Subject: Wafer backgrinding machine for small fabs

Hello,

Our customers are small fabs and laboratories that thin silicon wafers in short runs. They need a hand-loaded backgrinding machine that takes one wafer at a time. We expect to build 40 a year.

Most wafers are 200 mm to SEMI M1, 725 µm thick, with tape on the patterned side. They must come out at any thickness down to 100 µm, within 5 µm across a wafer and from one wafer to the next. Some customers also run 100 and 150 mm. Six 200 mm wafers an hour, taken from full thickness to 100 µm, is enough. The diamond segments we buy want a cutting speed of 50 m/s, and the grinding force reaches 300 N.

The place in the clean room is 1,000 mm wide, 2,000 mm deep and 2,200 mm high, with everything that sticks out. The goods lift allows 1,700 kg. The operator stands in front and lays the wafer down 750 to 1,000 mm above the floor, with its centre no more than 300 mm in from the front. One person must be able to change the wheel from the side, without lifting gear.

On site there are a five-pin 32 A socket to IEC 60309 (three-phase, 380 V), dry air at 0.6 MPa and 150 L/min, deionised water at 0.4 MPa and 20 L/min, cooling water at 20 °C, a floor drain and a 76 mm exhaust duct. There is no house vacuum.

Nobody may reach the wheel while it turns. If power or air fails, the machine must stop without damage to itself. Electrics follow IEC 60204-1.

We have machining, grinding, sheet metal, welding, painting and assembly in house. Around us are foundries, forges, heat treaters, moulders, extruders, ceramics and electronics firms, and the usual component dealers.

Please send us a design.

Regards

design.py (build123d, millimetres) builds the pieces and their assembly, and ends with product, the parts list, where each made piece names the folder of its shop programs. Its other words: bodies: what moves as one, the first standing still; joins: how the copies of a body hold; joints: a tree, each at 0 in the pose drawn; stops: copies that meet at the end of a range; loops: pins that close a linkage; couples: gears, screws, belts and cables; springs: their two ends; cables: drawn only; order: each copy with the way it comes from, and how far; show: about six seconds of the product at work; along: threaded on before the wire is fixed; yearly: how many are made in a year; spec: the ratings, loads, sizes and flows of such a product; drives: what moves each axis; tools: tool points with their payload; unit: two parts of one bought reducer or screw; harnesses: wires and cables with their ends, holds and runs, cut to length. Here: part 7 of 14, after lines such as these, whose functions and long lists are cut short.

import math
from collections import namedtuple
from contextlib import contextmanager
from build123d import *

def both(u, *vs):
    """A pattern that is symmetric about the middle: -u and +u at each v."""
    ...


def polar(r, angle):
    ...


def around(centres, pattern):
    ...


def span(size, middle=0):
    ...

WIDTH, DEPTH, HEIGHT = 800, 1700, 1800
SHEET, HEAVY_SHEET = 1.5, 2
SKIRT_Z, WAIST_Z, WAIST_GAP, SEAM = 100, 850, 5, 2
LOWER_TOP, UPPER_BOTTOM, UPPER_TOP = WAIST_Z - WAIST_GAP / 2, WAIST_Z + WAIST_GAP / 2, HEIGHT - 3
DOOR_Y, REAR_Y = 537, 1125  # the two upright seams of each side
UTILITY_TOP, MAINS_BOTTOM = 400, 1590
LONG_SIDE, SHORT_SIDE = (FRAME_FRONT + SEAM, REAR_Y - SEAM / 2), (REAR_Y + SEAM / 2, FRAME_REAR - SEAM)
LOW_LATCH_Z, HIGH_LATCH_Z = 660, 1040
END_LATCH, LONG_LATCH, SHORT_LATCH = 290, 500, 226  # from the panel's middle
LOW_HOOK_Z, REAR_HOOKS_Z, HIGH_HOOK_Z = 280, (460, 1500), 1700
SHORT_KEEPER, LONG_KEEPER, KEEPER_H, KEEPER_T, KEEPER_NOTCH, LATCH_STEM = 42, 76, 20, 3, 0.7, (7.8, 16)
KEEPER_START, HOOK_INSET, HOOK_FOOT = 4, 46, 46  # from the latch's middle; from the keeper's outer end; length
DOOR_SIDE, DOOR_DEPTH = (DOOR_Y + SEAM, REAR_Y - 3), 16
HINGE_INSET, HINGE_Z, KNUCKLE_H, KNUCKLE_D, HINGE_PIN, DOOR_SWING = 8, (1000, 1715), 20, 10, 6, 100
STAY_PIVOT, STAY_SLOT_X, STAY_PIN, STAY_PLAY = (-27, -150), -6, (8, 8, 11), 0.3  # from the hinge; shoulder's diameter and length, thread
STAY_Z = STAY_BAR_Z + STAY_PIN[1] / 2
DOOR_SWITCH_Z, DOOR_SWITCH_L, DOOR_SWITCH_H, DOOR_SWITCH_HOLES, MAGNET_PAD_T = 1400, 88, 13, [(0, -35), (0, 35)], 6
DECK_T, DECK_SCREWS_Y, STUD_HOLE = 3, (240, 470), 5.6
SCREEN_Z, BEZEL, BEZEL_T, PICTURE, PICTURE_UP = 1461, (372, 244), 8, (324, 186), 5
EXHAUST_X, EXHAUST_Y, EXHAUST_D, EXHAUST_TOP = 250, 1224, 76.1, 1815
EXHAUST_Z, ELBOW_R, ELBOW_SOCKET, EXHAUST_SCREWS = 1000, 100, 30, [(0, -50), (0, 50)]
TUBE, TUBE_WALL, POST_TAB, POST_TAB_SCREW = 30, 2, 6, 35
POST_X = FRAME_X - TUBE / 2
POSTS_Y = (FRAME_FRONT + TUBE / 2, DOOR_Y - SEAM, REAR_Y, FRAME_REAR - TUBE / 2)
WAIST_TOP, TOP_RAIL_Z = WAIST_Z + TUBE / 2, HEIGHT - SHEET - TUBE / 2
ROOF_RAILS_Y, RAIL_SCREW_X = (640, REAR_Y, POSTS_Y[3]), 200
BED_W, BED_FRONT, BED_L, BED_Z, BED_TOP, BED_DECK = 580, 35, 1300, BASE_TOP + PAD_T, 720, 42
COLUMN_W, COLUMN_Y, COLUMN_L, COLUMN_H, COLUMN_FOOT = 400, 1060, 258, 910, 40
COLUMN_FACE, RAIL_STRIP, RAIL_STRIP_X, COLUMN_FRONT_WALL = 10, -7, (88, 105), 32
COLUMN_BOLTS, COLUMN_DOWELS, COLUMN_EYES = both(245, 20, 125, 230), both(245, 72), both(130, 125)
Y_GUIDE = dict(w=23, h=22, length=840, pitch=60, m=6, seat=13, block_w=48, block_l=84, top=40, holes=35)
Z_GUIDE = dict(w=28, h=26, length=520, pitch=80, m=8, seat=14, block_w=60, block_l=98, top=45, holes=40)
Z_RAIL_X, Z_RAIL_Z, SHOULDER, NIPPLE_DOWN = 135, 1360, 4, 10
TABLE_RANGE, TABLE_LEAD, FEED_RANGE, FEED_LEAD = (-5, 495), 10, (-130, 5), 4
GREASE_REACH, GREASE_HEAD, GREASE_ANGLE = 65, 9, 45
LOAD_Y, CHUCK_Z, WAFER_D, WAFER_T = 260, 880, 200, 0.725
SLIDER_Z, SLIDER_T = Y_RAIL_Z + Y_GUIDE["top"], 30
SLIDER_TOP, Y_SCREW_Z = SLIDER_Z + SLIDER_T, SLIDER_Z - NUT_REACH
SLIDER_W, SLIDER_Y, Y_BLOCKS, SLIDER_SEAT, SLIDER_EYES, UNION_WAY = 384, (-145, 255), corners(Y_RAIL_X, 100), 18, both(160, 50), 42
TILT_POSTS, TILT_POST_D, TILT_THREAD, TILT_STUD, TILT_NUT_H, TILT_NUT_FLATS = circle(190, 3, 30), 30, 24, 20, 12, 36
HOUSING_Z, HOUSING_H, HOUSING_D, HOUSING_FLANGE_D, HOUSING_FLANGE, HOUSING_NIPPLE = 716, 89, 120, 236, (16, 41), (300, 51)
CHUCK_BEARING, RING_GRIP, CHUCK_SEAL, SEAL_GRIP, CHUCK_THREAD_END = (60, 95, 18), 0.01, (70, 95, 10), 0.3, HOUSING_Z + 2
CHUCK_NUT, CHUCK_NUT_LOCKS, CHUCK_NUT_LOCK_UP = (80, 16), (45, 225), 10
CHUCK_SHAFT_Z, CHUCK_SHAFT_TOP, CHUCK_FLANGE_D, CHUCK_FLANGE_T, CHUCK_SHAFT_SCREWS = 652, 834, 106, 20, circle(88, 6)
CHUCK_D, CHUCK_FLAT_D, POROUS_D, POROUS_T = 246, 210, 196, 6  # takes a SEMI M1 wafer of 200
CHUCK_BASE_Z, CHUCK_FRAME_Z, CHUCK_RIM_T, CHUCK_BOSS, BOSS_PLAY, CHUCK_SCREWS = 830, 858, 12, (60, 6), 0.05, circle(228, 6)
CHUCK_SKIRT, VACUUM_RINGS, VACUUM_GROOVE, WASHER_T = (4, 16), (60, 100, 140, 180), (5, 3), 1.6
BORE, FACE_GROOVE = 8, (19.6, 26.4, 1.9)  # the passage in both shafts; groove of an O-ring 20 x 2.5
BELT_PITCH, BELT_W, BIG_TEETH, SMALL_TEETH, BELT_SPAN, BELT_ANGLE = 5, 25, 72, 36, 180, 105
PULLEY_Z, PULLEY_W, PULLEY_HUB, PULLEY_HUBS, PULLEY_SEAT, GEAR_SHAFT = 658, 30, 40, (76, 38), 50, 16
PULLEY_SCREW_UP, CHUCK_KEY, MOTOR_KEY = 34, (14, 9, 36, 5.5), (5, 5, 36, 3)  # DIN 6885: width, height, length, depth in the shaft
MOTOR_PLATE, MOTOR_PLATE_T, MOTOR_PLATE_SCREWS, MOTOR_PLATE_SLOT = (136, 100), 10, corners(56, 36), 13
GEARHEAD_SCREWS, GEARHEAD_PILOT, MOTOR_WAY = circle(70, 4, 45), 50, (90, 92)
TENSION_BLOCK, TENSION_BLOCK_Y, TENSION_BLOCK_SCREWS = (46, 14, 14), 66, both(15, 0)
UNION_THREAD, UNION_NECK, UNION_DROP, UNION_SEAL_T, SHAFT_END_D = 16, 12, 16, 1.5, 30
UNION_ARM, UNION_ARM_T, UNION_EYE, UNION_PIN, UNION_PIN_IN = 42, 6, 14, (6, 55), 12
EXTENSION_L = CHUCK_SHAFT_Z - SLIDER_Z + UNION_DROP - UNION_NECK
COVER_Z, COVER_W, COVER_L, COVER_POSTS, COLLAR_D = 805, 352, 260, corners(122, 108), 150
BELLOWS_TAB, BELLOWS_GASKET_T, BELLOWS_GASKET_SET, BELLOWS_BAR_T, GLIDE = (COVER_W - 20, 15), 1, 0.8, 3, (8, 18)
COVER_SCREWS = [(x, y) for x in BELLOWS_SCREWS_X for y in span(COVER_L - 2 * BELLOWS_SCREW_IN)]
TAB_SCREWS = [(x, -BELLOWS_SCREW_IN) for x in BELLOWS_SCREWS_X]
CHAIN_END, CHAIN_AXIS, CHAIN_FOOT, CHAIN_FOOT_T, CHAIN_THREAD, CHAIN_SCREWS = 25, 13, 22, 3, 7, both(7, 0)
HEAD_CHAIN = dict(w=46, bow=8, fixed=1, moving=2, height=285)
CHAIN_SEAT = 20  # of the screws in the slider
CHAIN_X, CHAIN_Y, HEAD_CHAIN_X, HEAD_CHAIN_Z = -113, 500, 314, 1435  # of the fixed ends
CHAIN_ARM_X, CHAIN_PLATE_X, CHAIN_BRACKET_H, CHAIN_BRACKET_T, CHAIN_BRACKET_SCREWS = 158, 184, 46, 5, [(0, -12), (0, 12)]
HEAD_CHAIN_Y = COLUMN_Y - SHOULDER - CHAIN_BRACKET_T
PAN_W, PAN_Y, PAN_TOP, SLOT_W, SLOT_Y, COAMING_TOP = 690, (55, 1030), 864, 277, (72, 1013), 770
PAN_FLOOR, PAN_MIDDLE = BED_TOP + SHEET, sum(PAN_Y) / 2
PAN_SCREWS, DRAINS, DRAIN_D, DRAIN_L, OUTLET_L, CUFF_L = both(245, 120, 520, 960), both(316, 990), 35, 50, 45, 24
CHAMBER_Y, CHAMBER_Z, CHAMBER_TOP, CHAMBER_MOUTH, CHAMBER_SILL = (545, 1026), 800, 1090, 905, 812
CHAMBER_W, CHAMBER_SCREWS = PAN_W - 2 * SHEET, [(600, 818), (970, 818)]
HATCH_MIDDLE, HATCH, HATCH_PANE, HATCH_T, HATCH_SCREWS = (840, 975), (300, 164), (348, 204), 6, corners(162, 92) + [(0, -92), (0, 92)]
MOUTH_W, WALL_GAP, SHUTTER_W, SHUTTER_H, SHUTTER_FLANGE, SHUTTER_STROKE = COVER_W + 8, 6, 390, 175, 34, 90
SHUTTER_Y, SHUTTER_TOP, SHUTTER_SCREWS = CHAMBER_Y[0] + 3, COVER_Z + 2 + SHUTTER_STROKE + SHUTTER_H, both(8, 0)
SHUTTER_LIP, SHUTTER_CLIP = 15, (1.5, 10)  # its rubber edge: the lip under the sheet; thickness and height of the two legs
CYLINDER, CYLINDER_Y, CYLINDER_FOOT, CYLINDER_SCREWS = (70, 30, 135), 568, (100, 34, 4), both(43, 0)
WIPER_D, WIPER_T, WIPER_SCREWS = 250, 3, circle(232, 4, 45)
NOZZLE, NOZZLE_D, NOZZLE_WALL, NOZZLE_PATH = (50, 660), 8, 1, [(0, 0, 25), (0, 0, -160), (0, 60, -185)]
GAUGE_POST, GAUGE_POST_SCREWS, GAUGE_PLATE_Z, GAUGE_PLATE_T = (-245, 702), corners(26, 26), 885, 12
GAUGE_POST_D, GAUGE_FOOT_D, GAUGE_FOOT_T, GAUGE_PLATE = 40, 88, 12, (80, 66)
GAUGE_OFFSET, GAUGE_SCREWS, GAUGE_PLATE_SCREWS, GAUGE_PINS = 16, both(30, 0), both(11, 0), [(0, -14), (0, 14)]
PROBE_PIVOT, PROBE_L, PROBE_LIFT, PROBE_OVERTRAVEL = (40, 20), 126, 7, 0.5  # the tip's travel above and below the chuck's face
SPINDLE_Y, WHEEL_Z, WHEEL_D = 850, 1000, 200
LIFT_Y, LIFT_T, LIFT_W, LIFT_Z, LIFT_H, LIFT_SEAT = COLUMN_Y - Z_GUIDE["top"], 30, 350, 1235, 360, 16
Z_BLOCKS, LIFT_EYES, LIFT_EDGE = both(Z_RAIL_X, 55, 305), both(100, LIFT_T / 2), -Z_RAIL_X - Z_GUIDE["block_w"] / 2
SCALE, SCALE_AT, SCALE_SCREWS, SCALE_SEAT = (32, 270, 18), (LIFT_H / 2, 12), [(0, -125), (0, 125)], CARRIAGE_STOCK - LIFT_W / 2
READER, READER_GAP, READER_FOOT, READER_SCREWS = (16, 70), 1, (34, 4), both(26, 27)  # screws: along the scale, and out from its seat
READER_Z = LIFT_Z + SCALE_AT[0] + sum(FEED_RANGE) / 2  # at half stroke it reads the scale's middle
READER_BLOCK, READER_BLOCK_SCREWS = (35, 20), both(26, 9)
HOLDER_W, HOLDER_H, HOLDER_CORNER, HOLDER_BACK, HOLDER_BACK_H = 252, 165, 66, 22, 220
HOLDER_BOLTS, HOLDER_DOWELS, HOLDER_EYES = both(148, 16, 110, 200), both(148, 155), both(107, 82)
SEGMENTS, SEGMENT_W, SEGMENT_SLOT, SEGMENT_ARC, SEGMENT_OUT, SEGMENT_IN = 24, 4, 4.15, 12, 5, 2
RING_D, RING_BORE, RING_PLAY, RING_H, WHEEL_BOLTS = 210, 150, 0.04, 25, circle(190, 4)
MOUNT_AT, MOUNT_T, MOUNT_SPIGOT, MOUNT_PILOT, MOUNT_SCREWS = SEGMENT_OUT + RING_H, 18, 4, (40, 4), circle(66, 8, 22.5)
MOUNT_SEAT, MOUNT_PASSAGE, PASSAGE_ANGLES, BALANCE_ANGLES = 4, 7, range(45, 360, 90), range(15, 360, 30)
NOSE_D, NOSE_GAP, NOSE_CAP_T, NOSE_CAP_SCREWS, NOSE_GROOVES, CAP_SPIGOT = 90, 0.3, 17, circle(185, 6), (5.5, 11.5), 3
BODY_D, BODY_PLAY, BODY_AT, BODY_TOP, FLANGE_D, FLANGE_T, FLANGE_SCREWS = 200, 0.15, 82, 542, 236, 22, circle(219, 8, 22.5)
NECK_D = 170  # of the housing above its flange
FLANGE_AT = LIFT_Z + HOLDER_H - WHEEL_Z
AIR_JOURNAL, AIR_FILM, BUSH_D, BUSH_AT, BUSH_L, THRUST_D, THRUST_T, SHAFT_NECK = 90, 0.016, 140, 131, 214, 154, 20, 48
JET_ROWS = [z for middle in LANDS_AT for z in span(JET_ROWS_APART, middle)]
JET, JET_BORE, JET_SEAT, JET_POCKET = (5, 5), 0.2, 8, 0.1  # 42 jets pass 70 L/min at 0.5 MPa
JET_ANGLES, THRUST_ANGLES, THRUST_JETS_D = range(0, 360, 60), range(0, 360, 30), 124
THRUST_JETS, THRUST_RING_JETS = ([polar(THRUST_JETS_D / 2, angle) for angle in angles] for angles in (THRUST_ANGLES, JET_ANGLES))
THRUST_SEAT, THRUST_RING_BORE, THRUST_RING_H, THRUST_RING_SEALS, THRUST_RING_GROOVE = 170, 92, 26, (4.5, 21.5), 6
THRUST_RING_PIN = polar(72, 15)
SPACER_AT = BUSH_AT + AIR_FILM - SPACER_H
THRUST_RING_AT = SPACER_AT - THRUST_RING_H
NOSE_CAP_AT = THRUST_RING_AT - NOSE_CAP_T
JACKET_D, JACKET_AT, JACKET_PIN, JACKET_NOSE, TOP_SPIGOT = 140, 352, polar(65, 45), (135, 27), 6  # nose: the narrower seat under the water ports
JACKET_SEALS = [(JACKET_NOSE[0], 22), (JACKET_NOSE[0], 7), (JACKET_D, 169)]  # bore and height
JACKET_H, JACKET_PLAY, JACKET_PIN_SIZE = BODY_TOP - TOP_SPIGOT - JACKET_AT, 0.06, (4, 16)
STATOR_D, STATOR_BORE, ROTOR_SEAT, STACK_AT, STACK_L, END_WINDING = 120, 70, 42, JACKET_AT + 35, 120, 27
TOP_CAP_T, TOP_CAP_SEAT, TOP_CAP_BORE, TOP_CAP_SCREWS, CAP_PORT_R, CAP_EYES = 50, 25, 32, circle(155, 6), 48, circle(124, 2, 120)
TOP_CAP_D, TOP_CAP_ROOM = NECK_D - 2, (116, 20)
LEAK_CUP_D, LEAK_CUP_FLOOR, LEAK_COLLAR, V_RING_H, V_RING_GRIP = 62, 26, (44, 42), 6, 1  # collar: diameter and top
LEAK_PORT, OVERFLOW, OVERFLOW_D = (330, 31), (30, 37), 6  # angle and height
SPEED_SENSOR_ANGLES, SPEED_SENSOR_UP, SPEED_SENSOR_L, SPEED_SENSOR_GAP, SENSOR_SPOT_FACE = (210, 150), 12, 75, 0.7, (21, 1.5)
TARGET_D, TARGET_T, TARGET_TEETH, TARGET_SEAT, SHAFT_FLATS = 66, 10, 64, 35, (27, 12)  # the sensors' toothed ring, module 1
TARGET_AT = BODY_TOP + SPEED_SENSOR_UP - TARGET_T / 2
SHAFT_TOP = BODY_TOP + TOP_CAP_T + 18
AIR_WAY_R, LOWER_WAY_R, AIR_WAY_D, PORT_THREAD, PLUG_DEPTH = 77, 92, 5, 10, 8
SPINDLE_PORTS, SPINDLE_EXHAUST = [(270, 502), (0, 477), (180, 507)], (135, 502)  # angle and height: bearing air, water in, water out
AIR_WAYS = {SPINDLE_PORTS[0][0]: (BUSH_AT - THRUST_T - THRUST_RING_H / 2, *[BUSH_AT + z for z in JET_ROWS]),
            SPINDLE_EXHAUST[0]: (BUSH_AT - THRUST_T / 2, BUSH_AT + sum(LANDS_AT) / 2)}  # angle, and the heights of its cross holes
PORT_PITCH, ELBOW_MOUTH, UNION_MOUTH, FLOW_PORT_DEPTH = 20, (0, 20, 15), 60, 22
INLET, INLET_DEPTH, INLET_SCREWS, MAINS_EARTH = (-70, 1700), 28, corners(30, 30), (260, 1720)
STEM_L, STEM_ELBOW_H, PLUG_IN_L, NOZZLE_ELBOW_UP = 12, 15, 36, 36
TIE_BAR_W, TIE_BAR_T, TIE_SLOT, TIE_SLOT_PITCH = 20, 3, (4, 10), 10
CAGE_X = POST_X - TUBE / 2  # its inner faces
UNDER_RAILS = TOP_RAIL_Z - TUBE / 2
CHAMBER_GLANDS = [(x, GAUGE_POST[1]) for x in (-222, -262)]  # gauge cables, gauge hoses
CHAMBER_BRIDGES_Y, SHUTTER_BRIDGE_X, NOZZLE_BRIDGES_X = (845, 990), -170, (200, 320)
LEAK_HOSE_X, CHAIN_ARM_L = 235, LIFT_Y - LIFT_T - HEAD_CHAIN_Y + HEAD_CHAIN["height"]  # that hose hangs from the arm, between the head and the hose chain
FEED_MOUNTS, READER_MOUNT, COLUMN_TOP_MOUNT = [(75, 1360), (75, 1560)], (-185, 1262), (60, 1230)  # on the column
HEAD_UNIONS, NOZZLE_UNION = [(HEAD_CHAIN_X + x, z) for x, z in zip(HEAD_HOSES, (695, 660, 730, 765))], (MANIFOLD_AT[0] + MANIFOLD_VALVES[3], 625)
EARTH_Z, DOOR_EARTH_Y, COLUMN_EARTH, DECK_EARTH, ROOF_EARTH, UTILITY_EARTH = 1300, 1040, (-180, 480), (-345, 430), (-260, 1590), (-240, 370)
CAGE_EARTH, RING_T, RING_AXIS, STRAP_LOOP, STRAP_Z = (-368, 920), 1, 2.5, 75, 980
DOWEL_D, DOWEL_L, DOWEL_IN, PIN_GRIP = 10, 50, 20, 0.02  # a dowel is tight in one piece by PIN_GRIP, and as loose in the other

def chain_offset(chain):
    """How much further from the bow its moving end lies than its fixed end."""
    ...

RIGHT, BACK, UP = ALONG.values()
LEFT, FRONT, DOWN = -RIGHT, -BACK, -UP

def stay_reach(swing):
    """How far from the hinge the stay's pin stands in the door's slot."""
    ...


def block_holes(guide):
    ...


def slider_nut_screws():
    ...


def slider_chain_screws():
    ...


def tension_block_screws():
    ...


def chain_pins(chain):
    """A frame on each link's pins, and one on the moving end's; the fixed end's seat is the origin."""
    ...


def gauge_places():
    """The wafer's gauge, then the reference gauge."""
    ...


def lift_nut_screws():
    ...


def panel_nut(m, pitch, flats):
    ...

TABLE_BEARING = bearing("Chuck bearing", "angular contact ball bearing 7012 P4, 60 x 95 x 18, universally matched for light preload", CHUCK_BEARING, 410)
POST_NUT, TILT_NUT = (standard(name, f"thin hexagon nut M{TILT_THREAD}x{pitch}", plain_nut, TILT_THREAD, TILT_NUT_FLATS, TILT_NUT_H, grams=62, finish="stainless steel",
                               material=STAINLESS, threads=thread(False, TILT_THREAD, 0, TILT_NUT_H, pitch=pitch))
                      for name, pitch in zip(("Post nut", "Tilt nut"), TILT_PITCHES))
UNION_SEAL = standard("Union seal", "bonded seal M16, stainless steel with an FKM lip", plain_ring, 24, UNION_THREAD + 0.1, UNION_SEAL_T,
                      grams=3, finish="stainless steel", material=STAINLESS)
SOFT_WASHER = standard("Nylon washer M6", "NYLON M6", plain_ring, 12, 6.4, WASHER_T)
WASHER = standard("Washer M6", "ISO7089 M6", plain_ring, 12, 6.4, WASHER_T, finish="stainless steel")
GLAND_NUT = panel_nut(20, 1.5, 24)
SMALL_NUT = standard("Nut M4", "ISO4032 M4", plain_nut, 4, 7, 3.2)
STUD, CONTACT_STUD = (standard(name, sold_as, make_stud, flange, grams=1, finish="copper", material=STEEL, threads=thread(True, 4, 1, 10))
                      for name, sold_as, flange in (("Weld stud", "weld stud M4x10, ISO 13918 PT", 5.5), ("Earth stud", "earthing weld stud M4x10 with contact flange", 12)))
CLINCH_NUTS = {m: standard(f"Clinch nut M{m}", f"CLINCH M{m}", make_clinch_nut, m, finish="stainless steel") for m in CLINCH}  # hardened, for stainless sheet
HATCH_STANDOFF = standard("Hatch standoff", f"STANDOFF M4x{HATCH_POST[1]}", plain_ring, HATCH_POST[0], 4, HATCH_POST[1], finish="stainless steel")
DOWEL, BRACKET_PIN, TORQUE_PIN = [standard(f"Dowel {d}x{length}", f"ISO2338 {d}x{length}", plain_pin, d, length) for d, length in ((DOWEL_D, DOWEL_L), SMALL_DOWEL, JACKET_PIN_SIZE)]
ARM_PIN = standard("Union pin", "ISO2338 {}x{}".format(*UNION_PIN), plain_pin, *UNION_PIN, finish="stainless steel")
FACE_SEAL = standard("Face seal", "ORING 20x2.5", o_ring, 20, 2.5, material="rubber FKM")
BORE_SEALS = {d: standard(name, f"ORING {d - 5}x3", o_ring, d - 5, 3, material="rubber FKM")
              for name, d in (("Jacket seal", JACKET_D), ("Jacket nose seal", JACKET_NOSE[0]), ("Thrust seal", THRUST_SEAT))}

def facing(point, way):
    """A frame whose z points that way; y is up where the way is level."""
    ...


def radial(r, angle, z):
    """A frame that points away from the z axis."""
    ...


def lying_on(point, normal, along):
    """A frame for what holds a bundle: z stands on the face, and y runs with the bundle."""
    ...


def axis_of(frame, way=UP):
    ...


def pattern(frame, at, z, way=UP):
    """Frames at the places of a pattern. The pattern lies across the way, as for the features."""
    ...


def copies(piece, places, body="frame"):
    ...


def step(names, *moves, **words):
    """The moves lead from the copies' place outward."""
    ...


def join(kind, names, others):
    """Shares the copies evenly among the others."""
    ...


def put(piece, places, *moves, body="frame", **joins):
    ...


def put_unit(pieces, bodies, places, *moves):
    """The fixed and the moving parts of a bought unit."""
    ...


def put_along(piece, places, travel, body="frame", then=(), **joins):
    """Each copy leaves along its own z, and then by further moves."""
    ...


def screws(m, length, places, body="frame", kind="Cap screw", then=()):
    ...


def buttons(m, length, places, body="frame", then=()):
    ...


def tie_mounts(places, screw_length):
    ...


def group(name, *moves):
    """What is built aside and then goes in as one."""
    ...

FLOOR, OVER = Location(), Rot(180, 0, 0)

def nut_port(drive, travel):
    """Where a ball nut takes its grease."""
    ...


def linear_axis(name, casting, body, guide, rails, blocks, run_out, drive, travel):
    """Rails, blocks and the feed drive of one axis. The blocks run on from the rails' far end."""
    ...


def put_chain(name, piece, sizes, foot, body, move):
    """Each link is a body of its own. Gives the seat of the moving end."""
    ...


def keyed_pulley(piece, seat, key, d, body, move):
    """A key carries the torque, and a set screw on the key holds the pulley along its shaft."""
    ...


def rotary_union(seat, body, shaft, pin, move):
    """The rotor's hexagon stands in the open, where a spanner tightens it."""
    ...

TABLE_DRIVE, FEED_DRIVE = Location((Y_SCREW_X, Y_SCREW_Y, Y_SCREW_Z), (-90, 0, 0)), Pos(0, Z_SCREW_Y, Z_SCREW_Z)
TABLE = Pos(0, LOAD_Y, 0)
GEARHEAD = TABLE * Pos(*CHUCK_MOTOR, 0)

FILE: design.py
with group("table", UP * 350):
    slider = put("Slider", TABLE * Pos(Z=SLIDER_Z), body="table")
    torque_pin = put(ARM_PIN, TABLE * Pos(0, -UNION_ARM, SLIDER_TOP - 3 - UNION_PIN[1]), DOWN * 40, body="table", press=slider)
    put("Tension block", GEARHEAD * Pos(0, TENSION_BLOCK_Y, SLIDER_TOP), UP * 30, body="table")
    screws(5, 25, pattern(TABLE, tension_block_screws(), SLIDER_TOP + TENSION_BLOCK[2]), "table")
    with group("chuck motor", UP * 60, BACK * 5, UP * 320):  # its sockets pass the slider's window off centre
        put("Motor plate", GEARHEAD * Pos(Z=SLIDER_TOP), body="table")
        put_unit(("Chuck motor case", "Chuck motor shaft"), ("table", "chuck motor"), GEARHEAD * Pos(Z=SLIDER_TOP), DOWN * 70)
        screws(6, 20, pattern(GEARHEAD, GEARHEAD_SCREWS, SLIDER_TOP + MOTOR_PLATE_T), "table")
        keyed_pulley("Motor pulley", GEARHEAD * Pos(Z=PULLEY_Z + PULLEY_W) * OVER, MOTOR_KEY, GEAR_SHAFT, "chuck motor", UP * 50)
    with group("chuck spindle", UP * 200):
        housing = put("Chuck housing", TABLE * Pos(Z=HOUSING_Z), body="table")
        seal_z = HOUSING_Z + HOUSING_H - CHUCK_SEAL[2]
        upper = put_unit(TABLE_BEARING, ("table", "chuck"), TABLE * Pos(Z=seal_z - CHUCK_BEARING[2]), UP * 40)
        put("Chuck seal", TABLE * Pos(Z=seal_z), UP * 20, body="table", press=housing)
        shaft = put("Chuck shaft", TABLE * Pos(Z=CHUCK_SHAFT_Z), UP * 200, body="chuck")
        put("Bearing spacer", TABLE * Pos(Z=HOUSING_Z + CHUCK_BEARING[2]), DOWN * 140, body="chuck")
        lower = put_unit(TABLE_BEARING, ("table", "chuck"), TABLE * Pos(Z=HOUSING_Z), DOWN * 120)
        join("press", upper[0] + lower[0], housing)
        join("press", upper[1] + lower[1], shaft)
        chuck_nut = TABLE * Pos(Z=HOUSING_Z) * OVER
        put("Lock nut M60", chuck_nut, DOWN * 100, body="chuck")  # tightened to 100 N m, then locked
        screws(6, 8, [chuck_nut * radial(CHUCK_BEARING[0] / 2 + 8, angle, CHUCK_NUT_LOCK_UP) for angle in CHUCK_NUT_LOCKS], "chuck", "Set screw")
        keyed_pulley("Chuck pulley", TABLE * Pos(Z=PULLEY_Z), CHUCK_KEY, PULLEY_SEAT, "chuck", DOWN * 90)
        put_along("Grease nipple", [TABLE * radial(HOUSING_D / 2, HOUSING_NIPPLE[0], HOUSING_Z + HOUSING_NIPPLE[1])], 60, "table")
        # The three posts are turned down into the slider by turns.
        put("Tilt post", pattern(TABLE, TILT_POSTS, SLIDER_TOP), DOWN * 130, body="table")
        put(POST_NUT, pattern(TABLE, TILT_POSTS, SLIDER_TOP), DOWN * 40, body="table")
    put(TILT_NUT, pattern(TABLE, TILT_POSTS, HOUSING_Z + HOUSING_FLANGE[1]), UP * 90, body="table")
    # The belt is endless: it is slipped under the shaft's end, and goes on together with the motor's pulley
    step(copies("Belt", TABLE * Pos(Z=PULLEY_Z + (PULLEY_W - BELT_W) / 2) * Rot(Z=BELT_ANGLE), "table"), in_place="wound")
    screws(5, 35, pattern(GEARHEAD, [(0, SLIDER_TOP + MOTOR_PLATE_T / 2)], TENSION_BLOCK_Y + TENSION_BLOCK[1] / 2, BACK), "table")
    put(WASHER, pattern(GEARHEAD, MOTOR_PLATE_SCREWS, SLIDER_TOP + MOTOR_PLATE_T), UP * 10, body="table")
    screws(6, 25, pattern(GEARHEAD, MOTOR_PLATE_SCREWS, SLIDER_TOP + MOTOR_PLATE_T + WASHER_T), "table")
    put("Union extension", TABLE * Pos(Z=CHUCK_SHAFT_Z - EXTENSION_L), DOWN * 260, body="chuck")  # both threads are set in sealant
    chuck_union = TABLE * Pos(Z=SLIDER_Z - UNION_DROP) * Rot(Z=-90) * OVER
    rotary_union(chuck_union, "table", "chuck", torque_pin, DOWN * 230)
screws(6, 25, pattern(TABLE, around(Y_BLOCKS, block_holes(Y_GUIDE)), SLIDER_Z + SLIDER_SEAT), "table")
screws(8, 30, pattern(TABLE, slider_nut_screws(), SLIDER_Z + SLIDER_SEAT), "table", then=[UP * 200])
screws(5, 30, pattern(TABLE, slider_chain_screws(), SLIDER_Z + CHAIN_SEAT), "table", then=[UP * 200])
put("Cover post", pattern(TABLE, COVER_POSTS, SLIDER_TOP), UP * 220, body="table")

# Pan, covers, chuck and gauges
with group("pan", UP * 200):
    pan = put("Pan", Pos(0, PAN_MIDDLE, BED_TOP))
    coamings = put("Coaming", [Pos(x, SLOT_Y[0], PAN_FLOOR) for x in span(SLOT_W + SHEET)], UP * 160, weld=pan)
    for end, y, turn in zip(("front", "rear"), SLOT_Y, (0, 180)):
        with group(f"{end} anchor", UP * 160):
            place = Pos(0, y) * Rot(Z=turn)
            anchor = put("Bellows anchor", place * Pos(Z=PAN_FLOOR), weld=pan)
            join("weld", coamings, anchor)  # the dam is welded tight along its foot and up its four corners; the pan is then tried full of water
            put(CLINCH_NUTS[4], pattern(place, TAB_SCREWS, COVER_Z - HEAVY_SHEET, DOWN), DOWN * 20, press=anchor)
    stubs = put("Drain stub", pattern(FLOOR, DRAINS, BED_TOP), DOWN * 20, weld=pan)
    put("Drain cuff", [place * Rot(Z=-90) for place in pattern(FLOOR, DRAINS, BED_TOP - DRAIN_L)], DOWN * 30, clamp=stubs)
buttons(6, 12, pattern(FLOOR, PAN_SCREWS, PAN_FLOOR))  # set in sealant
put("Glide strip", [Pos(x, SLOT_Y[0], COAMING_TOP) for x in span(SLOT_W + SHEET)], UP * 120, clamp=coamings)
with group("table cover", UP * 140):
    cover = put("Table cover", TABLE * Pos(Z=COVER_Z) * OVER, body="table")
    put(CLINCH_NUTS[4], pattern(TABLE, COVER_SCREWS, COVER_Z - HEAVY_SHEET, DOWN), DOWN * 80, body="table", press=cover)
    put("Cover collar", TABLE * Pos(Z=COVER_Z), UP * 20, body="table", weld=cover)
buttons(6, 12, pattern(TABLE, COVER_POSTS, COVER_Z), "table")
BELLOWS_ENDS = {"frame": [Pos(0, y, COVER_Z) * Rot(Z=turn) for y, turn in zip(SLOT_Y, (0, 180))],
                "table": [Pos(0, y, COVER_Z) * Rot(Z=turn) for y, turn in zip(span(COVER_L, LOAD_Y), (180, 0))]}
for body, ends in BELLOWS_ENDS.items():
    put("Bellows gasket", ends, UP * 140, body=body)
put("Front bellows", Pos(0, SLOT_Y[0], COVER_Z), UP * 140)
put("Rear bellows", Pos(0, LOAD_Y + COVER_L / 2, COVER_Z), UP * 140)
for body, ends in BELLOWS_ENDS.items():
    bars = [end * Pos(Z=BELLOWS_GASKET_SET + SHEET) for end in ends]
    put("Bellows bar", bars, UP * 140, body=body)
    buttons(4, 10, [seat for bar in bars for seat in pattern(bar, TAB_SCREWS, BELLOWS_BAR_T)], body)  # set in sealant
put(FACE_SEAL, TABLE * Pos(Z=CHUCK_SHAFT_TOP - FACE_GROOVE[2] / 2), UP * 40, body="chuck")
put("Chuck base", TABLE * Pos(Z=CHUCK_BASE_Z), UP * 60, body="chuck")
screws(8, 30, pattern(TABLE, CHUCK_SHAFT_SCREWS, CHUCK_FRAME_Z - 9), "chuck")  # with thread locker
put(FACE_SEAL, TABLE * Pos(Z=CHUCK_FRAME_Z - CHUCK_BOSS[1] - FACE_GROOVE[2] / 2), UP * 40, body="chuck")
with group("chuck", UP * 40):
    chuck = put("Chuck frame", TABLE * Pos(Z=CHUCK_FRAME_Z), body="chuck")
    porous = put("Porous plate", TABLE * Pos(Z=CHUCK_Z - POROUS_T), UP * 20, body="chuck", glue=chuck)
put(SOFT_WASHER, pattern(TABLE, CHUCK_SCREWS, CHUCK_FRAME_Z + CHUCK_RIM_T), UP * 20, body="chuck")
screws(6, 25, pattern(TABLE, CHUCK_SCREWS, CHUCK_FRAME_Z + CHUCK_RIM_T + WASHER_T), "chuck")  # with thread locker
GAUGES = Pos(*GAUGE_POST, 0)
put("Gauge post", GAUGES * Pos(Z=PAN_FLOOR), UP * 180)
screws(6, 25, pattern(GAUGES, GAUGE_POST_SCREWS, PAN_FLOOR + GAUGE_FOOT_T))  # foot and screws are set in sealant
put(TORQUE_PIN, pattern(GAUGES, GAUGE_PINS, GAUGE_PLATE_Z - JACKET_PIN_SIZE[1] / 2), UP * 20, press=["Gauge post-1"])
put("Gauge plate", GAUGES * Pos(Z=GAUGE_PLATE_Z), UP * 20)
screws(6, 16, pattern(GAUGES, GAUGE_PLATE_SCREWS, GAUGE_PLATE_Z + 5))
# Before its screws are tightened, the reference head is shifted until its tip touches a setting disc that is centred on the chuck.
PROBES = dict(zip(("wafer probe", "reference probe"), pattern(GAUGES, gauge_places(), GAUGE_PLATE_Z + GAUGE_PLATE_T)))
PROBE_AXIS = Pos(PROBE_PIVOT[0], 0, PROBE_PIVOT[1])
for probe, head in PROBES.items():
    put_unit(("Gauge head", "Gauge probe"), ("frame", probe), [head, head * PROBE_AXIS], UP * 60)
    screws(4, 12, pattern(head, GAUGE_SCREWS, 4))

# Chamber
SPINDLE, CYLINDER_SEAT = Pos(0, SPINDLE_Y, 0), Pos(0, CYLINDER_Y, CHAMBER_TOP)
CHAMBER_BRIDGES = {"shutter": lying_on((SHUTTER_BRIDGE_X, CYLINDER_Y, CHAMBER_TOP), UP, LEFT),
                   "nozzle": lying_on((NOZZLE_BRIDGES_X[0], NOZZLE[1], CHAMBER_TOP), UP, RIGHT),
                   "leak": lying_on((LEAK_HOSE_X, CHAMBER_BRIDGES_Y[1], CHAMBER_TOP), UP, BACK),
                   **{f"{lane} {k}": lying_on((x, y, CHAMBER_TOP), UP, BACK) for k, y in enumerate(CHAMBER_BRIDGES_Y, 1)
                      for lane, x in (("gauges", CHAMBER_GLANDS[0][0]), ("air", CHAMBER_GLANDS[1][0]), ("nozzle", NOZZLE_BRIDGES_X[1]))}}

with group("chamber", UP * 250):
    chamber = put("Chamber", SPINDLE * Pos(Z=CHAMBER_TOP))
    for side in (RIGHT, LEFT):
        inside = side.X * (CHAMBER_W / 2 - HEAVY_SHEET)
        put(CLINCH_NUTS[5], pattern(FLOOR, CHAMBER_SCREWS, inside, -side), side * -20, press=chamber)
        put(HATCH_STANDOFF, pattern(FLOOR, around([HATCH_MIDDLE], HATCH_SCREWS), inside, side), side * -20, press=chamber)
    put(CLINCH_NUTS[4], pattern(SPINDLE, WIPER_SCREWS, CHAMBER_TOP - HEAVY_SHEET, DOWN), DOWN * 20, press=chamber)
    put(CLINCH_NUTS[4], pattern(CYLINDER_SEAT, CYLINDER_SCREWS, -HEAVY_SHEET, DOWN), DOWN * 20, press=chamber)
    put("Chamber front", Pos(0, CHAMBER_Y[0] - HEAVY_SHEET, CHAMBER_TOP), FRONT * 20, weld=chamber)
    rear_wall = put("Chamber rear", Pos(0, CHAMBER_Y[1], CHAMBER_TOP), BACK * 20, weld=chamber)
    stub = put("Exhaust stub", facing((EXHAUST_X, CHAMBER_Y[1] + HEAVY_SHEET, EXHAUST_Z), BACK), BACK * 20, weld=rear_wall)
    put("Nozzle", Pos(*NOZZLE, CHAMBER_TOP), DOWN * 330, weld=chamber)
    put("Chamber bridge", list(CHAMBER_BRIDGES.values()), UP * 40, weld=chamber)
    put("Elbow connector", Pos(*NOZZLE, CHAMBER_TOP + NOZZLE_ELBOW_UP), UP * 60, press=["Nozzle-1"])  # its collet bites the tube
    put_unit(("Shutter cylinder", "Shutter rod"), ("frame", "shutter"), [CYLINDER_SEAT, Pos(0, CYLINDER_Y, SHUTTER_TOP)], UP * 80)
    buttons(4, 10, pattern(CYLINDER_SEAT, CYLINDER_SCREWS, CYLINDER_FOOT[2]))  # foot and screws are set in sealant
    with group("shutter", DOWN * 360):
        blade = put("Shutter", Pos(0, SHUTTER_Y, SHUTTER_TOP), body="shutter")
        put("Shutter edge", Pos(0, SHUTTER_Y + HEAVY_SHEET / 2, SHUTTER_TOP - SHUTTER_H + SHUTTER_LIP), DOWN * 20, body="shutter", glue=blade)
    buttons(5, 10, pattern(Pos(0, CYLINDER_Y), SHUTTER_SCREWS, SHUTTER_TOP - HEAVY_SHEET, DOWN), "shutter")  # with thread locker
    put("Wiper", SPINDLE * Pos(Z=CHAMBER_TOP), UP * 40)
    put("Wiper clamp", SPINDLE * Pos(Z=CHAMBER_TOP + WIPER_T), UP * 40)
    buttons(4, 10, pattern(SPINDLE, WIPER_SCREWS, CHAMBER_TOP + 2 * WIPER_T))
    put("Cable gland", pattern(FLOOR, CHAMBER_GLANDS, CHAMBER_TOP), UP * 40)  # each insert has two holes, drawn as one
    put(GLAND_NUT, pattern(FLOOR, CHAMBER_GLANDS, CHAMBER_TOP - HEAVY_SHEET, DOWN), DOWN * 300)
for side in (RIGHT, LEFT):
    buttons(5, 6, pattern(FLOOR, CHAMBER_SCREWS, side.X * PAN_W / 2, side))

# Column and head
COLUMN = Pos(0, COLUMN_Y, BED_TOP)
put("Column", COLUMN, UP * 5, BACK * 700)
put(DOWEL, pattern(COLUMN, COLUMN_DOWELS, -DOWEL_IN), UP * 70, press=["Bed-1"])
screws(16, 65, pattern(COLUMN, COLUMN_BOLTS, COLUMN_FOOT))
COLUMN_LUG = pattern(COLUMN, [COLUMN_EARTH], -SHOULDER, FRONT)[0] * Rot(Z=90)
COLUMN_SCREW, = buttons(4, 8, [COLUMN_LUG * Pos(Z=RING_T)])
COLUMN_MOUNTS = {**{f"feed {k}": lying_on((x, COLUMN_Y + COLUMN_FACE, z), FRONT, UP) for k, (x, z) in enumerate(FEED_MOUNTS, 1)},
                 "column top": lying_on((*COLUMN_TOP_MOUNT, BED_TOP + COLUMN_H), UP, BACK),
                 "reader": lying_on((READER_MOUNT[0], COLUMN_Y - SHOULDER, READER_MOUNT[1]), FRONT, DOWN)}
tie_mounts(list(COLUMN_MOUNTS.values()), 8)
linear_axis("Feed", "Column-1", "head", Z_GUIDE, pattern(FLOOR, both(Z_RAIL_X, Z_RAIL_Z), COLUMN_Y, FRONT), [LIFT_Z + z - Z_RAIL_Z for _, z in Z_BLOCKS[::2]],
            (Z_GUIDE["length"] + Z_GUIDE["block_l"]) / 2 + 2, FEED_DRIVE, FEED_RANGE)
LIFT = facing((0, LIFT_Y, LIFT_Z), FRONT)
put("Lift plate", LIFT, FRONT * 100, body="head")
screws(8, 25, pattern(LIFT, around(Z_BLOCKS, block_holes(Z_GUIDE)), LIFT_SEAT), "head")
screws(8, 30, pattern(LIFT, lift_nut_screws(), LIFT_SEAT), "head")
grease_pipe = nut_port(FEED_DRIVE, FEED_RANGE) * Rot(Z=-GREASE_ANGLE)
put("Grease extension", grease_pipe, FRONT * 100, body="head")
put_along("Grease nipple", [grease_pipe * facing((0, GREASE_HEAD, GREASE_REACH), BACK)], 20, "head")
READER_SEAT = facing((SCALE_SEAT, COLUMN_Y - SHOULDER, READER_Z), FRONT) * Rot(Z=90)
put("Reader block", READER_SEAT, LEFT * 60)
screws(5, 25, pattern(READER_SEAT, READER_BLOCK_SCREWS, READER_BLOCK[1] - 6), then=[FRONT * 60])
scale_seat = facing((SCALE_SEAT, LIFT_Y - SCALE_AT[1], LIFT_Z + SCALE_AT[0]), LEFT)
put_unit(("Feed scale", "Scale reader"), ("head", "frame"), [scale_seat, READER_SEAT * Pos(Z=READER_BLOCK[1])], LEFT * 60)
screws(6, 25, pattern(scale_seat, SCALE_SCREWS, SCALE[2] - 6), "head")
screws(4, 12, pattern(READER_SEAT, READER_SCREWS, READER_BLOCK[1] + READER_FOOT[1]))
put(DOWEL, pattern(LIFT, HOLDER_DOWELS, 2), FRONT * 60, body="head", press=["Lift plate-1"])
put("Holder", SPINDLE * Pos(Z=LIFT_Z), FRONT * 100, body="head")
screws(12, 45, pattern(LIFT, HOLDER_BOLTS, LIFT_T + HOLDER_BACK), "head")


def on_spindle(z):
    return SPINDLE * Pos(Z=WHEEL_Z + z)


def round_spindle(r, angle, z):
    return on_spindle(0) * radial(r, angle, z)


SPINDLE_CAP = on_spindle(BODY_TOP + TOP_CAP_T)
SPINDLE_UNION = on_spindle(SHAFT_TOP + UNION_SEAL_T + UNION_NECK)
TO_HOSE_CHAIN = math.degrees(math.atan2(HEAD_CHAIN_Y - chain_pins(HEAD_CHAIN)[-1].position.Z - SPINDLE_Y, HEAD_UNIONS[3][0]))
WATER_INLET = SPINDLE_UNION * Pos(Z=UNION_MOUTH) * Rot(Z=TO_HOSE_CHAIN)
SPEED_SENSORS = [round_spindle(TARGET_D / 2 + SPEED_SENSOR_GAP, angle, BODY_TOP + SPEED_SENSOR_UP) for angle in SPEED_SENSOR_ANGLES]
LEAK_OUTLET = round_spindle(TOP_CAP_D / 2, LEAK_PORT[0], BODY_TOP + LEAK_PORT[1])
with group("spindle", UP * 600):
    housing = put("Spindle housing", on_spindle(BODY_AT), body="head")
    for angle, crossings in AIR_WAYS.items():  # plugs, set in sealant
        plugs = [round_spindle(BODY_D / 2 - 0.5, angle, z) for z in crossings]
        plugs += [on_spindle(BODY_TOP - 0.5) * Pos(*polar(AIR_WAY_R, angle)), on_spindle(BODY_AT + 0.5) * Pos(*polar(LOWER_WAY_R, angle)) * OVER]
        screws(6, 5, plugs, "head", "Set screw")
    with group("air bearing", DOWN * 260):  # once shrunk in, its lands and face are lapped, and the shaft is ground to suit them
        bush = put("Air bearing", on_spindle(BUSH_AT + AIR_FILM), body="head", press=housing)
        put("Air jet", pattern(on_spindle(BUSH_AT + AIR_FILM), THRUST_JETS, JET_POCKET, DOWN), DOWN * 10, body="head", press=bush)
        for angle in JET_ANGLES:
            rows = [BUSH_AT + AIR_FILM + z for z in JET_ROWS]
            put("Air jet", [round_spindle(AIR_JOURNAL / 2 + JET_POCKET, angle, z) * OVER for z in rows], Vector(*polar(40, angle)), body="head", press=bush)
    with group("water jacket", UP * 230):  # the bare jacket is warmed by 80 K to take the stator, and gets its O-rings when cold
        jacket = put("Water jacket", on_spindle(JACKET_AT), body="head")
        join("press", put_unit(("Stator", "Stator winding"), ("head", "head"), on_spindle(STACK_AT), UP * 220)[0], jacket)
        for (d, z), way in zip(JACKET_SEALS, (DOWN, DOWN, UP)):
            put(BORE_SEALS[d], on_spindle(JACKET_AT + z), way * 30, body="head")
        put(TORQUE_PIN, on_spindle(JACKET_AT + JACKET_H - JACKET_PIN_SIZE[1] / 2) * Pos(*JACKET_PIN), UP * 20, body="head", press=jacket)
    with group("spindle shaft", DOWN * 540):  # the rotor is shrunk on at 220 C; shaft and rotor are then balanced as one, at the nose and the upper cage ring
        shaft = put("Spindle shaft", on_spindle(MOUNT_AT + MOUNT_T), body="spindle")
        join("press", put_unit(("Rotor", "Rotor cage"), ("spindle", "spindle"), on_spindle(STACK_AT), UP * 230)[0], shaft)
        put("Target ring", on_spindle(TARGET_AT), UP * 80, body="spindle", press=shaft)
    put("Thrust spacer", on_spindle(SPACER_AT), DOWN * 80, body="head")
    with group("thrust ring", DOWN * 60):
        thrust_ring = put("Thrust ring", on_spindle(THRUST_RING_AT), body="head")
        put("Air jet", pattern(on_spindle(SPACER_AT), THRUST_RING_JETS, -JET_POCKET), UP * 10, body="head", press=thrust_ring)
        for z, way in zip(THRUST_RING_SEALS, (DOWN, UP)):
            put(BORE_SEALS[THRUST_SEAT], on_spindle(THRUST_RING_AT + z), way * 15, body="head")
        put(TORQUE_PIN, on_spindle(THRUST_RING_AT - JACKET_PIN_SIZE[1] / 2) * Pos(*THRUST_RING_PIN), DOWN * 20, body="head", press=thrust_ring)
    put("Nose cap", on_spindle(NOSE_CAP_AT), DOWN * 50, body="head")
    screws(5, 20, pattern(on_spindle(NOSE_CAP_AT), NOSE_CAP_SCREWS, 6, DOWN), "head")
    top_cap = put("Top cap", on_spindle(BODY_TOP), UP * 70, body="head")
    screws(5, 35, pattern(on_spindle(BODY_TOP), TOP_CAP_SCREWS, TOP_CAP_SEAT), "head", then=[UP * 50])
    put("V ring", on_spindle(BODY_TOP + LEAK_COLLAR[1]), UP * 40, body="spindle", press=shaft)
    torque_pin = put(ARM_PIN, SPINDLE_CAP * Pos(UNION_ARM, 0, -UNION_PIN_IN), UP * 40, body="head", press=top_cap)
    put(UNION_SEAL, on_spindle(SHAFT_TOP), UP * 40, body="spindle")
    put("Spindle socket", SPINDLE_CAP * Pos(0, -CAP_PORT_R), UP * 90, body="head")
    put_along("Silencer", [SPINDLE_CAP * Pos(0, CAP_PORT_R), round_spindle(NECK_D / 2, *SPINDLE_EXHAUST)], 90, "head")
    put_along("Speed sensor", SPEED_SENSORS, 100, "head")  # each is screwed in until it touches a tooth, backed off by its gap, and locked
    put_along(panel_nut(12, 1, 17), [round_spindle(TOP_CAP_D / 2 - SENSOR_SPOT_FACE[1], angle, BODY_TOP + SPEED_SENSOR_UP) for angle in SPEED_SENSOR_ANGLES], 40, "head")
    put_along("Elbow fitting", [round_spindle(NECK_D / 2, *port) for port in SPINDLE_PORTS], 40, "head")
    put_along("Leak fitting", [LEAK_OUTLET], 40, "head")
    rotary_union(SPINDLE_UNION, "head", "spindle", torque_pin, UP * 60)
    put("Stem elbow", WATER_INLET, UP * 20, body="head", press=["Union case-2"])
screws(8, 40, pattern(on_spindle(FLANGE_AT), FLANGE_SCREWS, FLANGE_T), "head")
HOSE_POST = SPINDLE_CAP * Pos(*CAP_EYES[1])
put("Hose post", HOSE_POST, UP * 20, FRONT * 100, body="head")
screws(8, 16, [HOSE_POST * Pos(Z=TIE_BAR_T)], "head")
with group("wheel mount", DOWN * 10, RIGHT * 520):
    put("Wheel mount", on_spindle(MOUNT_AT), body="spindle")
    screws(6, 5, [round_spindle(RING_D / 2 - 1, angle, MOUNT_AT + MOUNT_PASSAGE) for angle in PASSAGE_ANGLES], "spindle", "Set screw")  # plugs, set in thread locker
    screws(8, 30, pattern(on_spindle(MOUNT_AT), WHEEL_BOLTS, MOUNT_T), "spindle", "Hexagon bolt")
    put(FACE_SEAL, on_spindle(MOUNT_AT + MOUNT_T - MOUNT_PILOT[1] - FACE_GROOVE[2] / 2), UP * 20, body="spindle")
screws(6, 25, pattern(on_spindle(MOUNT_AT), MOUNT_SCREWS, MOUNT_SEAT, DOWN), "spindle", then=[DOWN * 20, RIGHT * 520])  # with thread locker
with group("wheel", DOWN * 20, RIGHT * 520):
    wheel = put("Wheel ring", on_spindle(SEGMENT_OUT), body="spindle")
    put("Segment", [on_spindle(0) * Rot(Z=360 * k / SEGMENTS) * Pos(WHEEL_D / 2, 0) for k in range(SEGMENTS)], DOWN * 10, body="spindle", glue=wheel)
# For a wheel change the head is lowered 60; an open torque spanner turns these bolts from the side, and another on the flats above the cap holds the shaft.
# Loosened, they rise 12 and stay in the mount.
for name, side in (("cable chain", LEFT), ("hose chain", RIGHT)):
    for piece, x, y, up, body in (("Chain plate", CHAIN_PLATE_X, COLUMN_Y - SHOULDER, 0, "frame"),
                                  ("Chain arm", CHAIN_ARM_X, LIFT_Y - LIFT_T, chain_offset(HEAD_CHAIN), "head")):
        place = facing((side.X * x, y, HEAD_CHAIN_Z + up), FRONT) * Rot(Z=90 - 90 * side.X)
        put(piece, place, side * 100, body=body)
        screws(6, 16, pattern(place, CHAIN_BRACKET_SCREWS, CHAIN_BRACKET_T), body)
    chain_seat = facing((side.X * HEAD_CHAIN_X, HEAD_CHAIN_Y, HEAD_CHAIN_Z), FRONT) * Rot(Z=180)
    moving_end = put_chain(name, "Head chain", HEAD_CHAIN, chain_seat, "head", side * 100)
    buttons(5, 8, pattern(chain_seat, CHAIN_SCREWS, CHAIN_FOOT_T), then=[FRONT * 60, side * 100])
    buttons(5, 16, pattern(moving_end, CHAIN_SCREWS, CHAIN_BRACKET_T), "head")
put("Wafer", TABLE * Pos(Z=CHUCK_Z), UP * 60, body="chuck", rests=porous)  # vacuum holds it down


# Cage
def skin(side, middle, z):
    """A frame on the cabinet's outside, with z inward and y up."""
    point = (side.X * WIDTH / 2, middle, z) if side.X else (middle, DEPTH * (side.Y > 0), z)
    return facing(point, -side)


# Lift-off panels: piece, side, middle, heights, latch's distance from the middle and height, hook height
LOW, HIGH = (SKIRT_Z, LOWER_TOP), (UPPER_BOTTOM, UPPER_TOP)
PANELS = [("Front panel", FRONT, 0, LOW, END_LATCH, LOW_LATCH_Z, LOW_HOOK_Z),
          ("Right panel", RIGHT, sum(LONG_SIDE) / 2, LOW, LONG_LATCH, LOW_LATCH_Z, LOW_HOOK_Z),
          ("Left panel", LEFT, sum(LONG_SIDE) / 2, LOW, LONG_LATCH, LOW_LATCH_Z, LOW_HOOK_Z),
          *[("Lower side panel", side, sum(SHORT_SIDE) / 2, LOW, SHORT_LATCH, LOW_LATCH_Z, LOW_HOOK_Z) for side in (RIGHT, LEFT)],
          ("Lower rear panel", BACK, 0, (UTILITY_TOP + SEAM, LOWER_TOP), END_LATCH, LOW_LATCH_Z, REAR_HOOKS_Z[0]),
          *[("Upper side panel", side, sum(SHORT_SIDE) / 2, HIGH, SHORT_LATCH, HIGH_LATCH_Z, HIGH_HOOK_Z) for side in (RIGHT, LEFT)],
          ("Upper rear panel", BACK, 0, (UPPER_BOTTOM, MAINS_BOTTOM - WAIST_GAP), END_LATCH, HIGH_LATCH_Z, REAR_HOOKS_Z[1])]
POSTS, KEEPERS = {}, []


def nearest_post(place):
    at = place.position
    return POSTS[min(POSTS, key=lambda post: math.dist(post[:2], (at.X, at.Y)) + DEPTH * (post[2] != (at.Z > WAIST_Z)))]


def keeper_reach(side, latch):
    return latch + KEEPER_START + (SHORT_KEEPER if side.X else LONG_KEEPER)


def latch_places(side, middle, latch, z):
    return [skin(side, middle, z) * Rot(Z=turn) * Pos(latch, 0) for turn in (180, 0)]


def door_hinges(side):
    return [Pos(side.X * (WIDTH / 2 - HINGE_INSET), DOOR_SIDE[1] - HINGE_INSET, z) * Rot(Z=90 - 90 * side.X) for z in HINGE_Z]


def stay_ends(side):
    """The pivot on the cage and the pin in the door."""
    hinge = door_hinges(side)[0].position
    return [Vector(hinge.X + side.X * x, hinge.Y + y, STAY_Z) for x, y in (STAY_PIVOT, (STAY_SLOT_X, -stay_reach(0)))]


def weld_to_posts(piece, places, travel):
    return put_along(piece, places, travel, weld=[nearest_post(place) for place in places])


def earth_studs(places, on, body="frame"):
    """A stud that is masked in coating, and its nut; gives the places of the ring terminals between them."""
    lugs = [place * Pos(Z=1) for place in places]
    put_along(CONTACT_STUD, places, 20, body, weld=on)
    put_along(SMALL_NUT, [lug * Pos(Z=RING_T) for lug in lugs], 20, body)
    return lugs


def inside_cage(side, y, z):
    return facing((side.X * CAGE_X, y, z), -side)


def hook_places(side, middle, latch, hook_z):
    return pattern(skin(side, middle, hook_z), both(keeper_reach(side, latch) - HOOK_INSET, 0), SHEET)


def earthed_hook(side, hook_z):
    """Which of a panel's two hooks has the earth stud: in the electric bay, the one away from the panel's switch."""
    return int(hook_z < WAIST_Z or side == RIGHT)


def panel_stud(side, middle, latch, hook_z):
    """Its wire leaves toward the panel's middle."""
    k = earthed_hook(side, hook_z)
    return hook_places(side, middle, latch, hook_z)[k] * Pos(0, HOOK_FOOT - 10, SHEET) * Rot(Z=180 * k - 90)


def post_beside(stud):
    """On the nearest post's face, looking along the panel. For an upper panel it lies low, so that the strap reaches when the panel stands on the floor."""
    at, way = stud.position, axis_of(stud, BACK)
    x, y = min(both(POST_X, *POSTS_Y), key=lambda post: math.dist(post, (at.X, at.Y)))
    return facing(Vector(x, y, min(at.Z, STRAP_Z)) + way * (TUBE / 2), way)


def guard_switch(name):
    put("Door switch", SWITCHES[name], axis_of(SWITCHES[name]) * 30)
    screws(4, 25, pattern(SWITCHES[name], DOOR_SWITCH_HOLES, DOOR_SWITCH_H))


def guard_magnet(name, pad_piece, side, guard, body="frame"):
    """On a pad behind the door or panel, opposite its switch."""
    x, y, z = (SWITCHES[name] * Pos(Z=DOOR_SWITCH_H / 2)).position
    seat = skin(side, y if side.X else x, z) * Pos(Z=SHEET)
    put(pad_piece, seat, side * -20, body=body, weld=guard)
    put("Door magnet", seat * Pos(Z=MAGNET_PAD_T), side * -30, body=body)
    buttons(4, 8, pattern(seat, DOOR_SWITCH_HOLES, MAGNET_PAD_T + 3), body)


# Both doors and the three panels of the electric bay are interlocked.
DOORS, BAY_PANELS = {"right door": RIGHT, "left door": LEFT}, {"right panel": RIGHT, "left panel": LEFT, "rear panel": BACK}
SWITCHES = {**{door: facing((side.X * POST_X, POSTS_Y[1] + TUBE / 2, DOOR_SWITCH_Z), BACK) for door, side in DOORS.items()},
            **{panel: facing((side.X * POST_X, POSTS_Y[3] - TUBE / 2, DOOR_SWITCH_Z), FRONT) if side.X else inside_cage(RIGHT, POSTS_Y[3], DOOR_SWITCH_Z)
               for panel, side in BAY_PANELS.items()}}
# An earth stud's y points the way that its wire leaves.
HANGING = Rot(Z=180)
PANEL_STUDS = [panel_stud(side, middle, latch, hook_z) for _, side, middle, _, latch, _, hook_z in PANELS]
CAGE_STUDS = {"right door": facing((POST_X, REAR_Y - TUBE / 2, EARTH_Z), FRONT) * HANGING,
              "left door": facing((-POST_X, REAR_Y - TUBE / 2, EARTH_Z), FRONT) * HANGING,
              "column": inside_cage(LEFT, REAR_Y, BED_TOP + COLUMN_EARTH[1]) * Rot(Z=90),
              "mains panel": inside_cage(RIGHT, POSTS_Y[3], MAINS_EARTH[1]) * HANGING,
              "roof": inside_cage(LEFT, POSTS_Y[3], HIGH_HOOK_Z - STRAP_LOOP),
              "hood": facing((-POST_X, POSTS_Y[1] - TUBE / 2, WAIST_TOP + DECK_T + 4 + STRAP_LOOP), FRONT) * HANGING,
              "console": facing((-POST_X, POSTS_Y[1] - TUBE / 2, SCREEN_Z), FRONT) * HANGING,
              "utility panel": inside_cage(LEFT, POSTS_Y[3], UTILITY_EARTH[1] + STRAP_LOOP) * HANGING,
              **{f"panel {k}": post_beside(stud) * HANGING for k, stud in enumerate(PANEL_STUDS, 1)}}
SKIN_LUGS = {}
# Tie bridges on the cage, in the order in which each bundle passes them
CAGE_BRIDGES = {**{f"console post {k}": lying_on((CAGE_X, POSTS_Y[1], z), LEFT, UP) for k, z in enumerate((1300, 1580), 1)},
                "left post": lying_on((-CAGE_X, POSTS_Y[1], 1600), RIGHT, UP),
                **{f"mains {k}": lying_on((-CAGE_X, POSTS_Y[3], z), RIGHT, DOWN) for k, z in enumerate((1420, 1120), 1)},
                "pump 1": lying_on((-CAGE_X, POSTS_Y[3], 560), RIGHT, UP)}
RAIL_BRIDGES = {"right rail": lying_on((230, ROOF_RAILS_Y[0], UNDER_RAILS), DOWN, LEFT),
                "left rail": lying_on((-180, ROOF_RAILS_Y[0], UNDER_RAILS), DOWN, RIGHT),
                "pump 2": lying_on((-POST_X, 1540, WAIST_Z - TUBE / 2), DOWN, FRONT)}
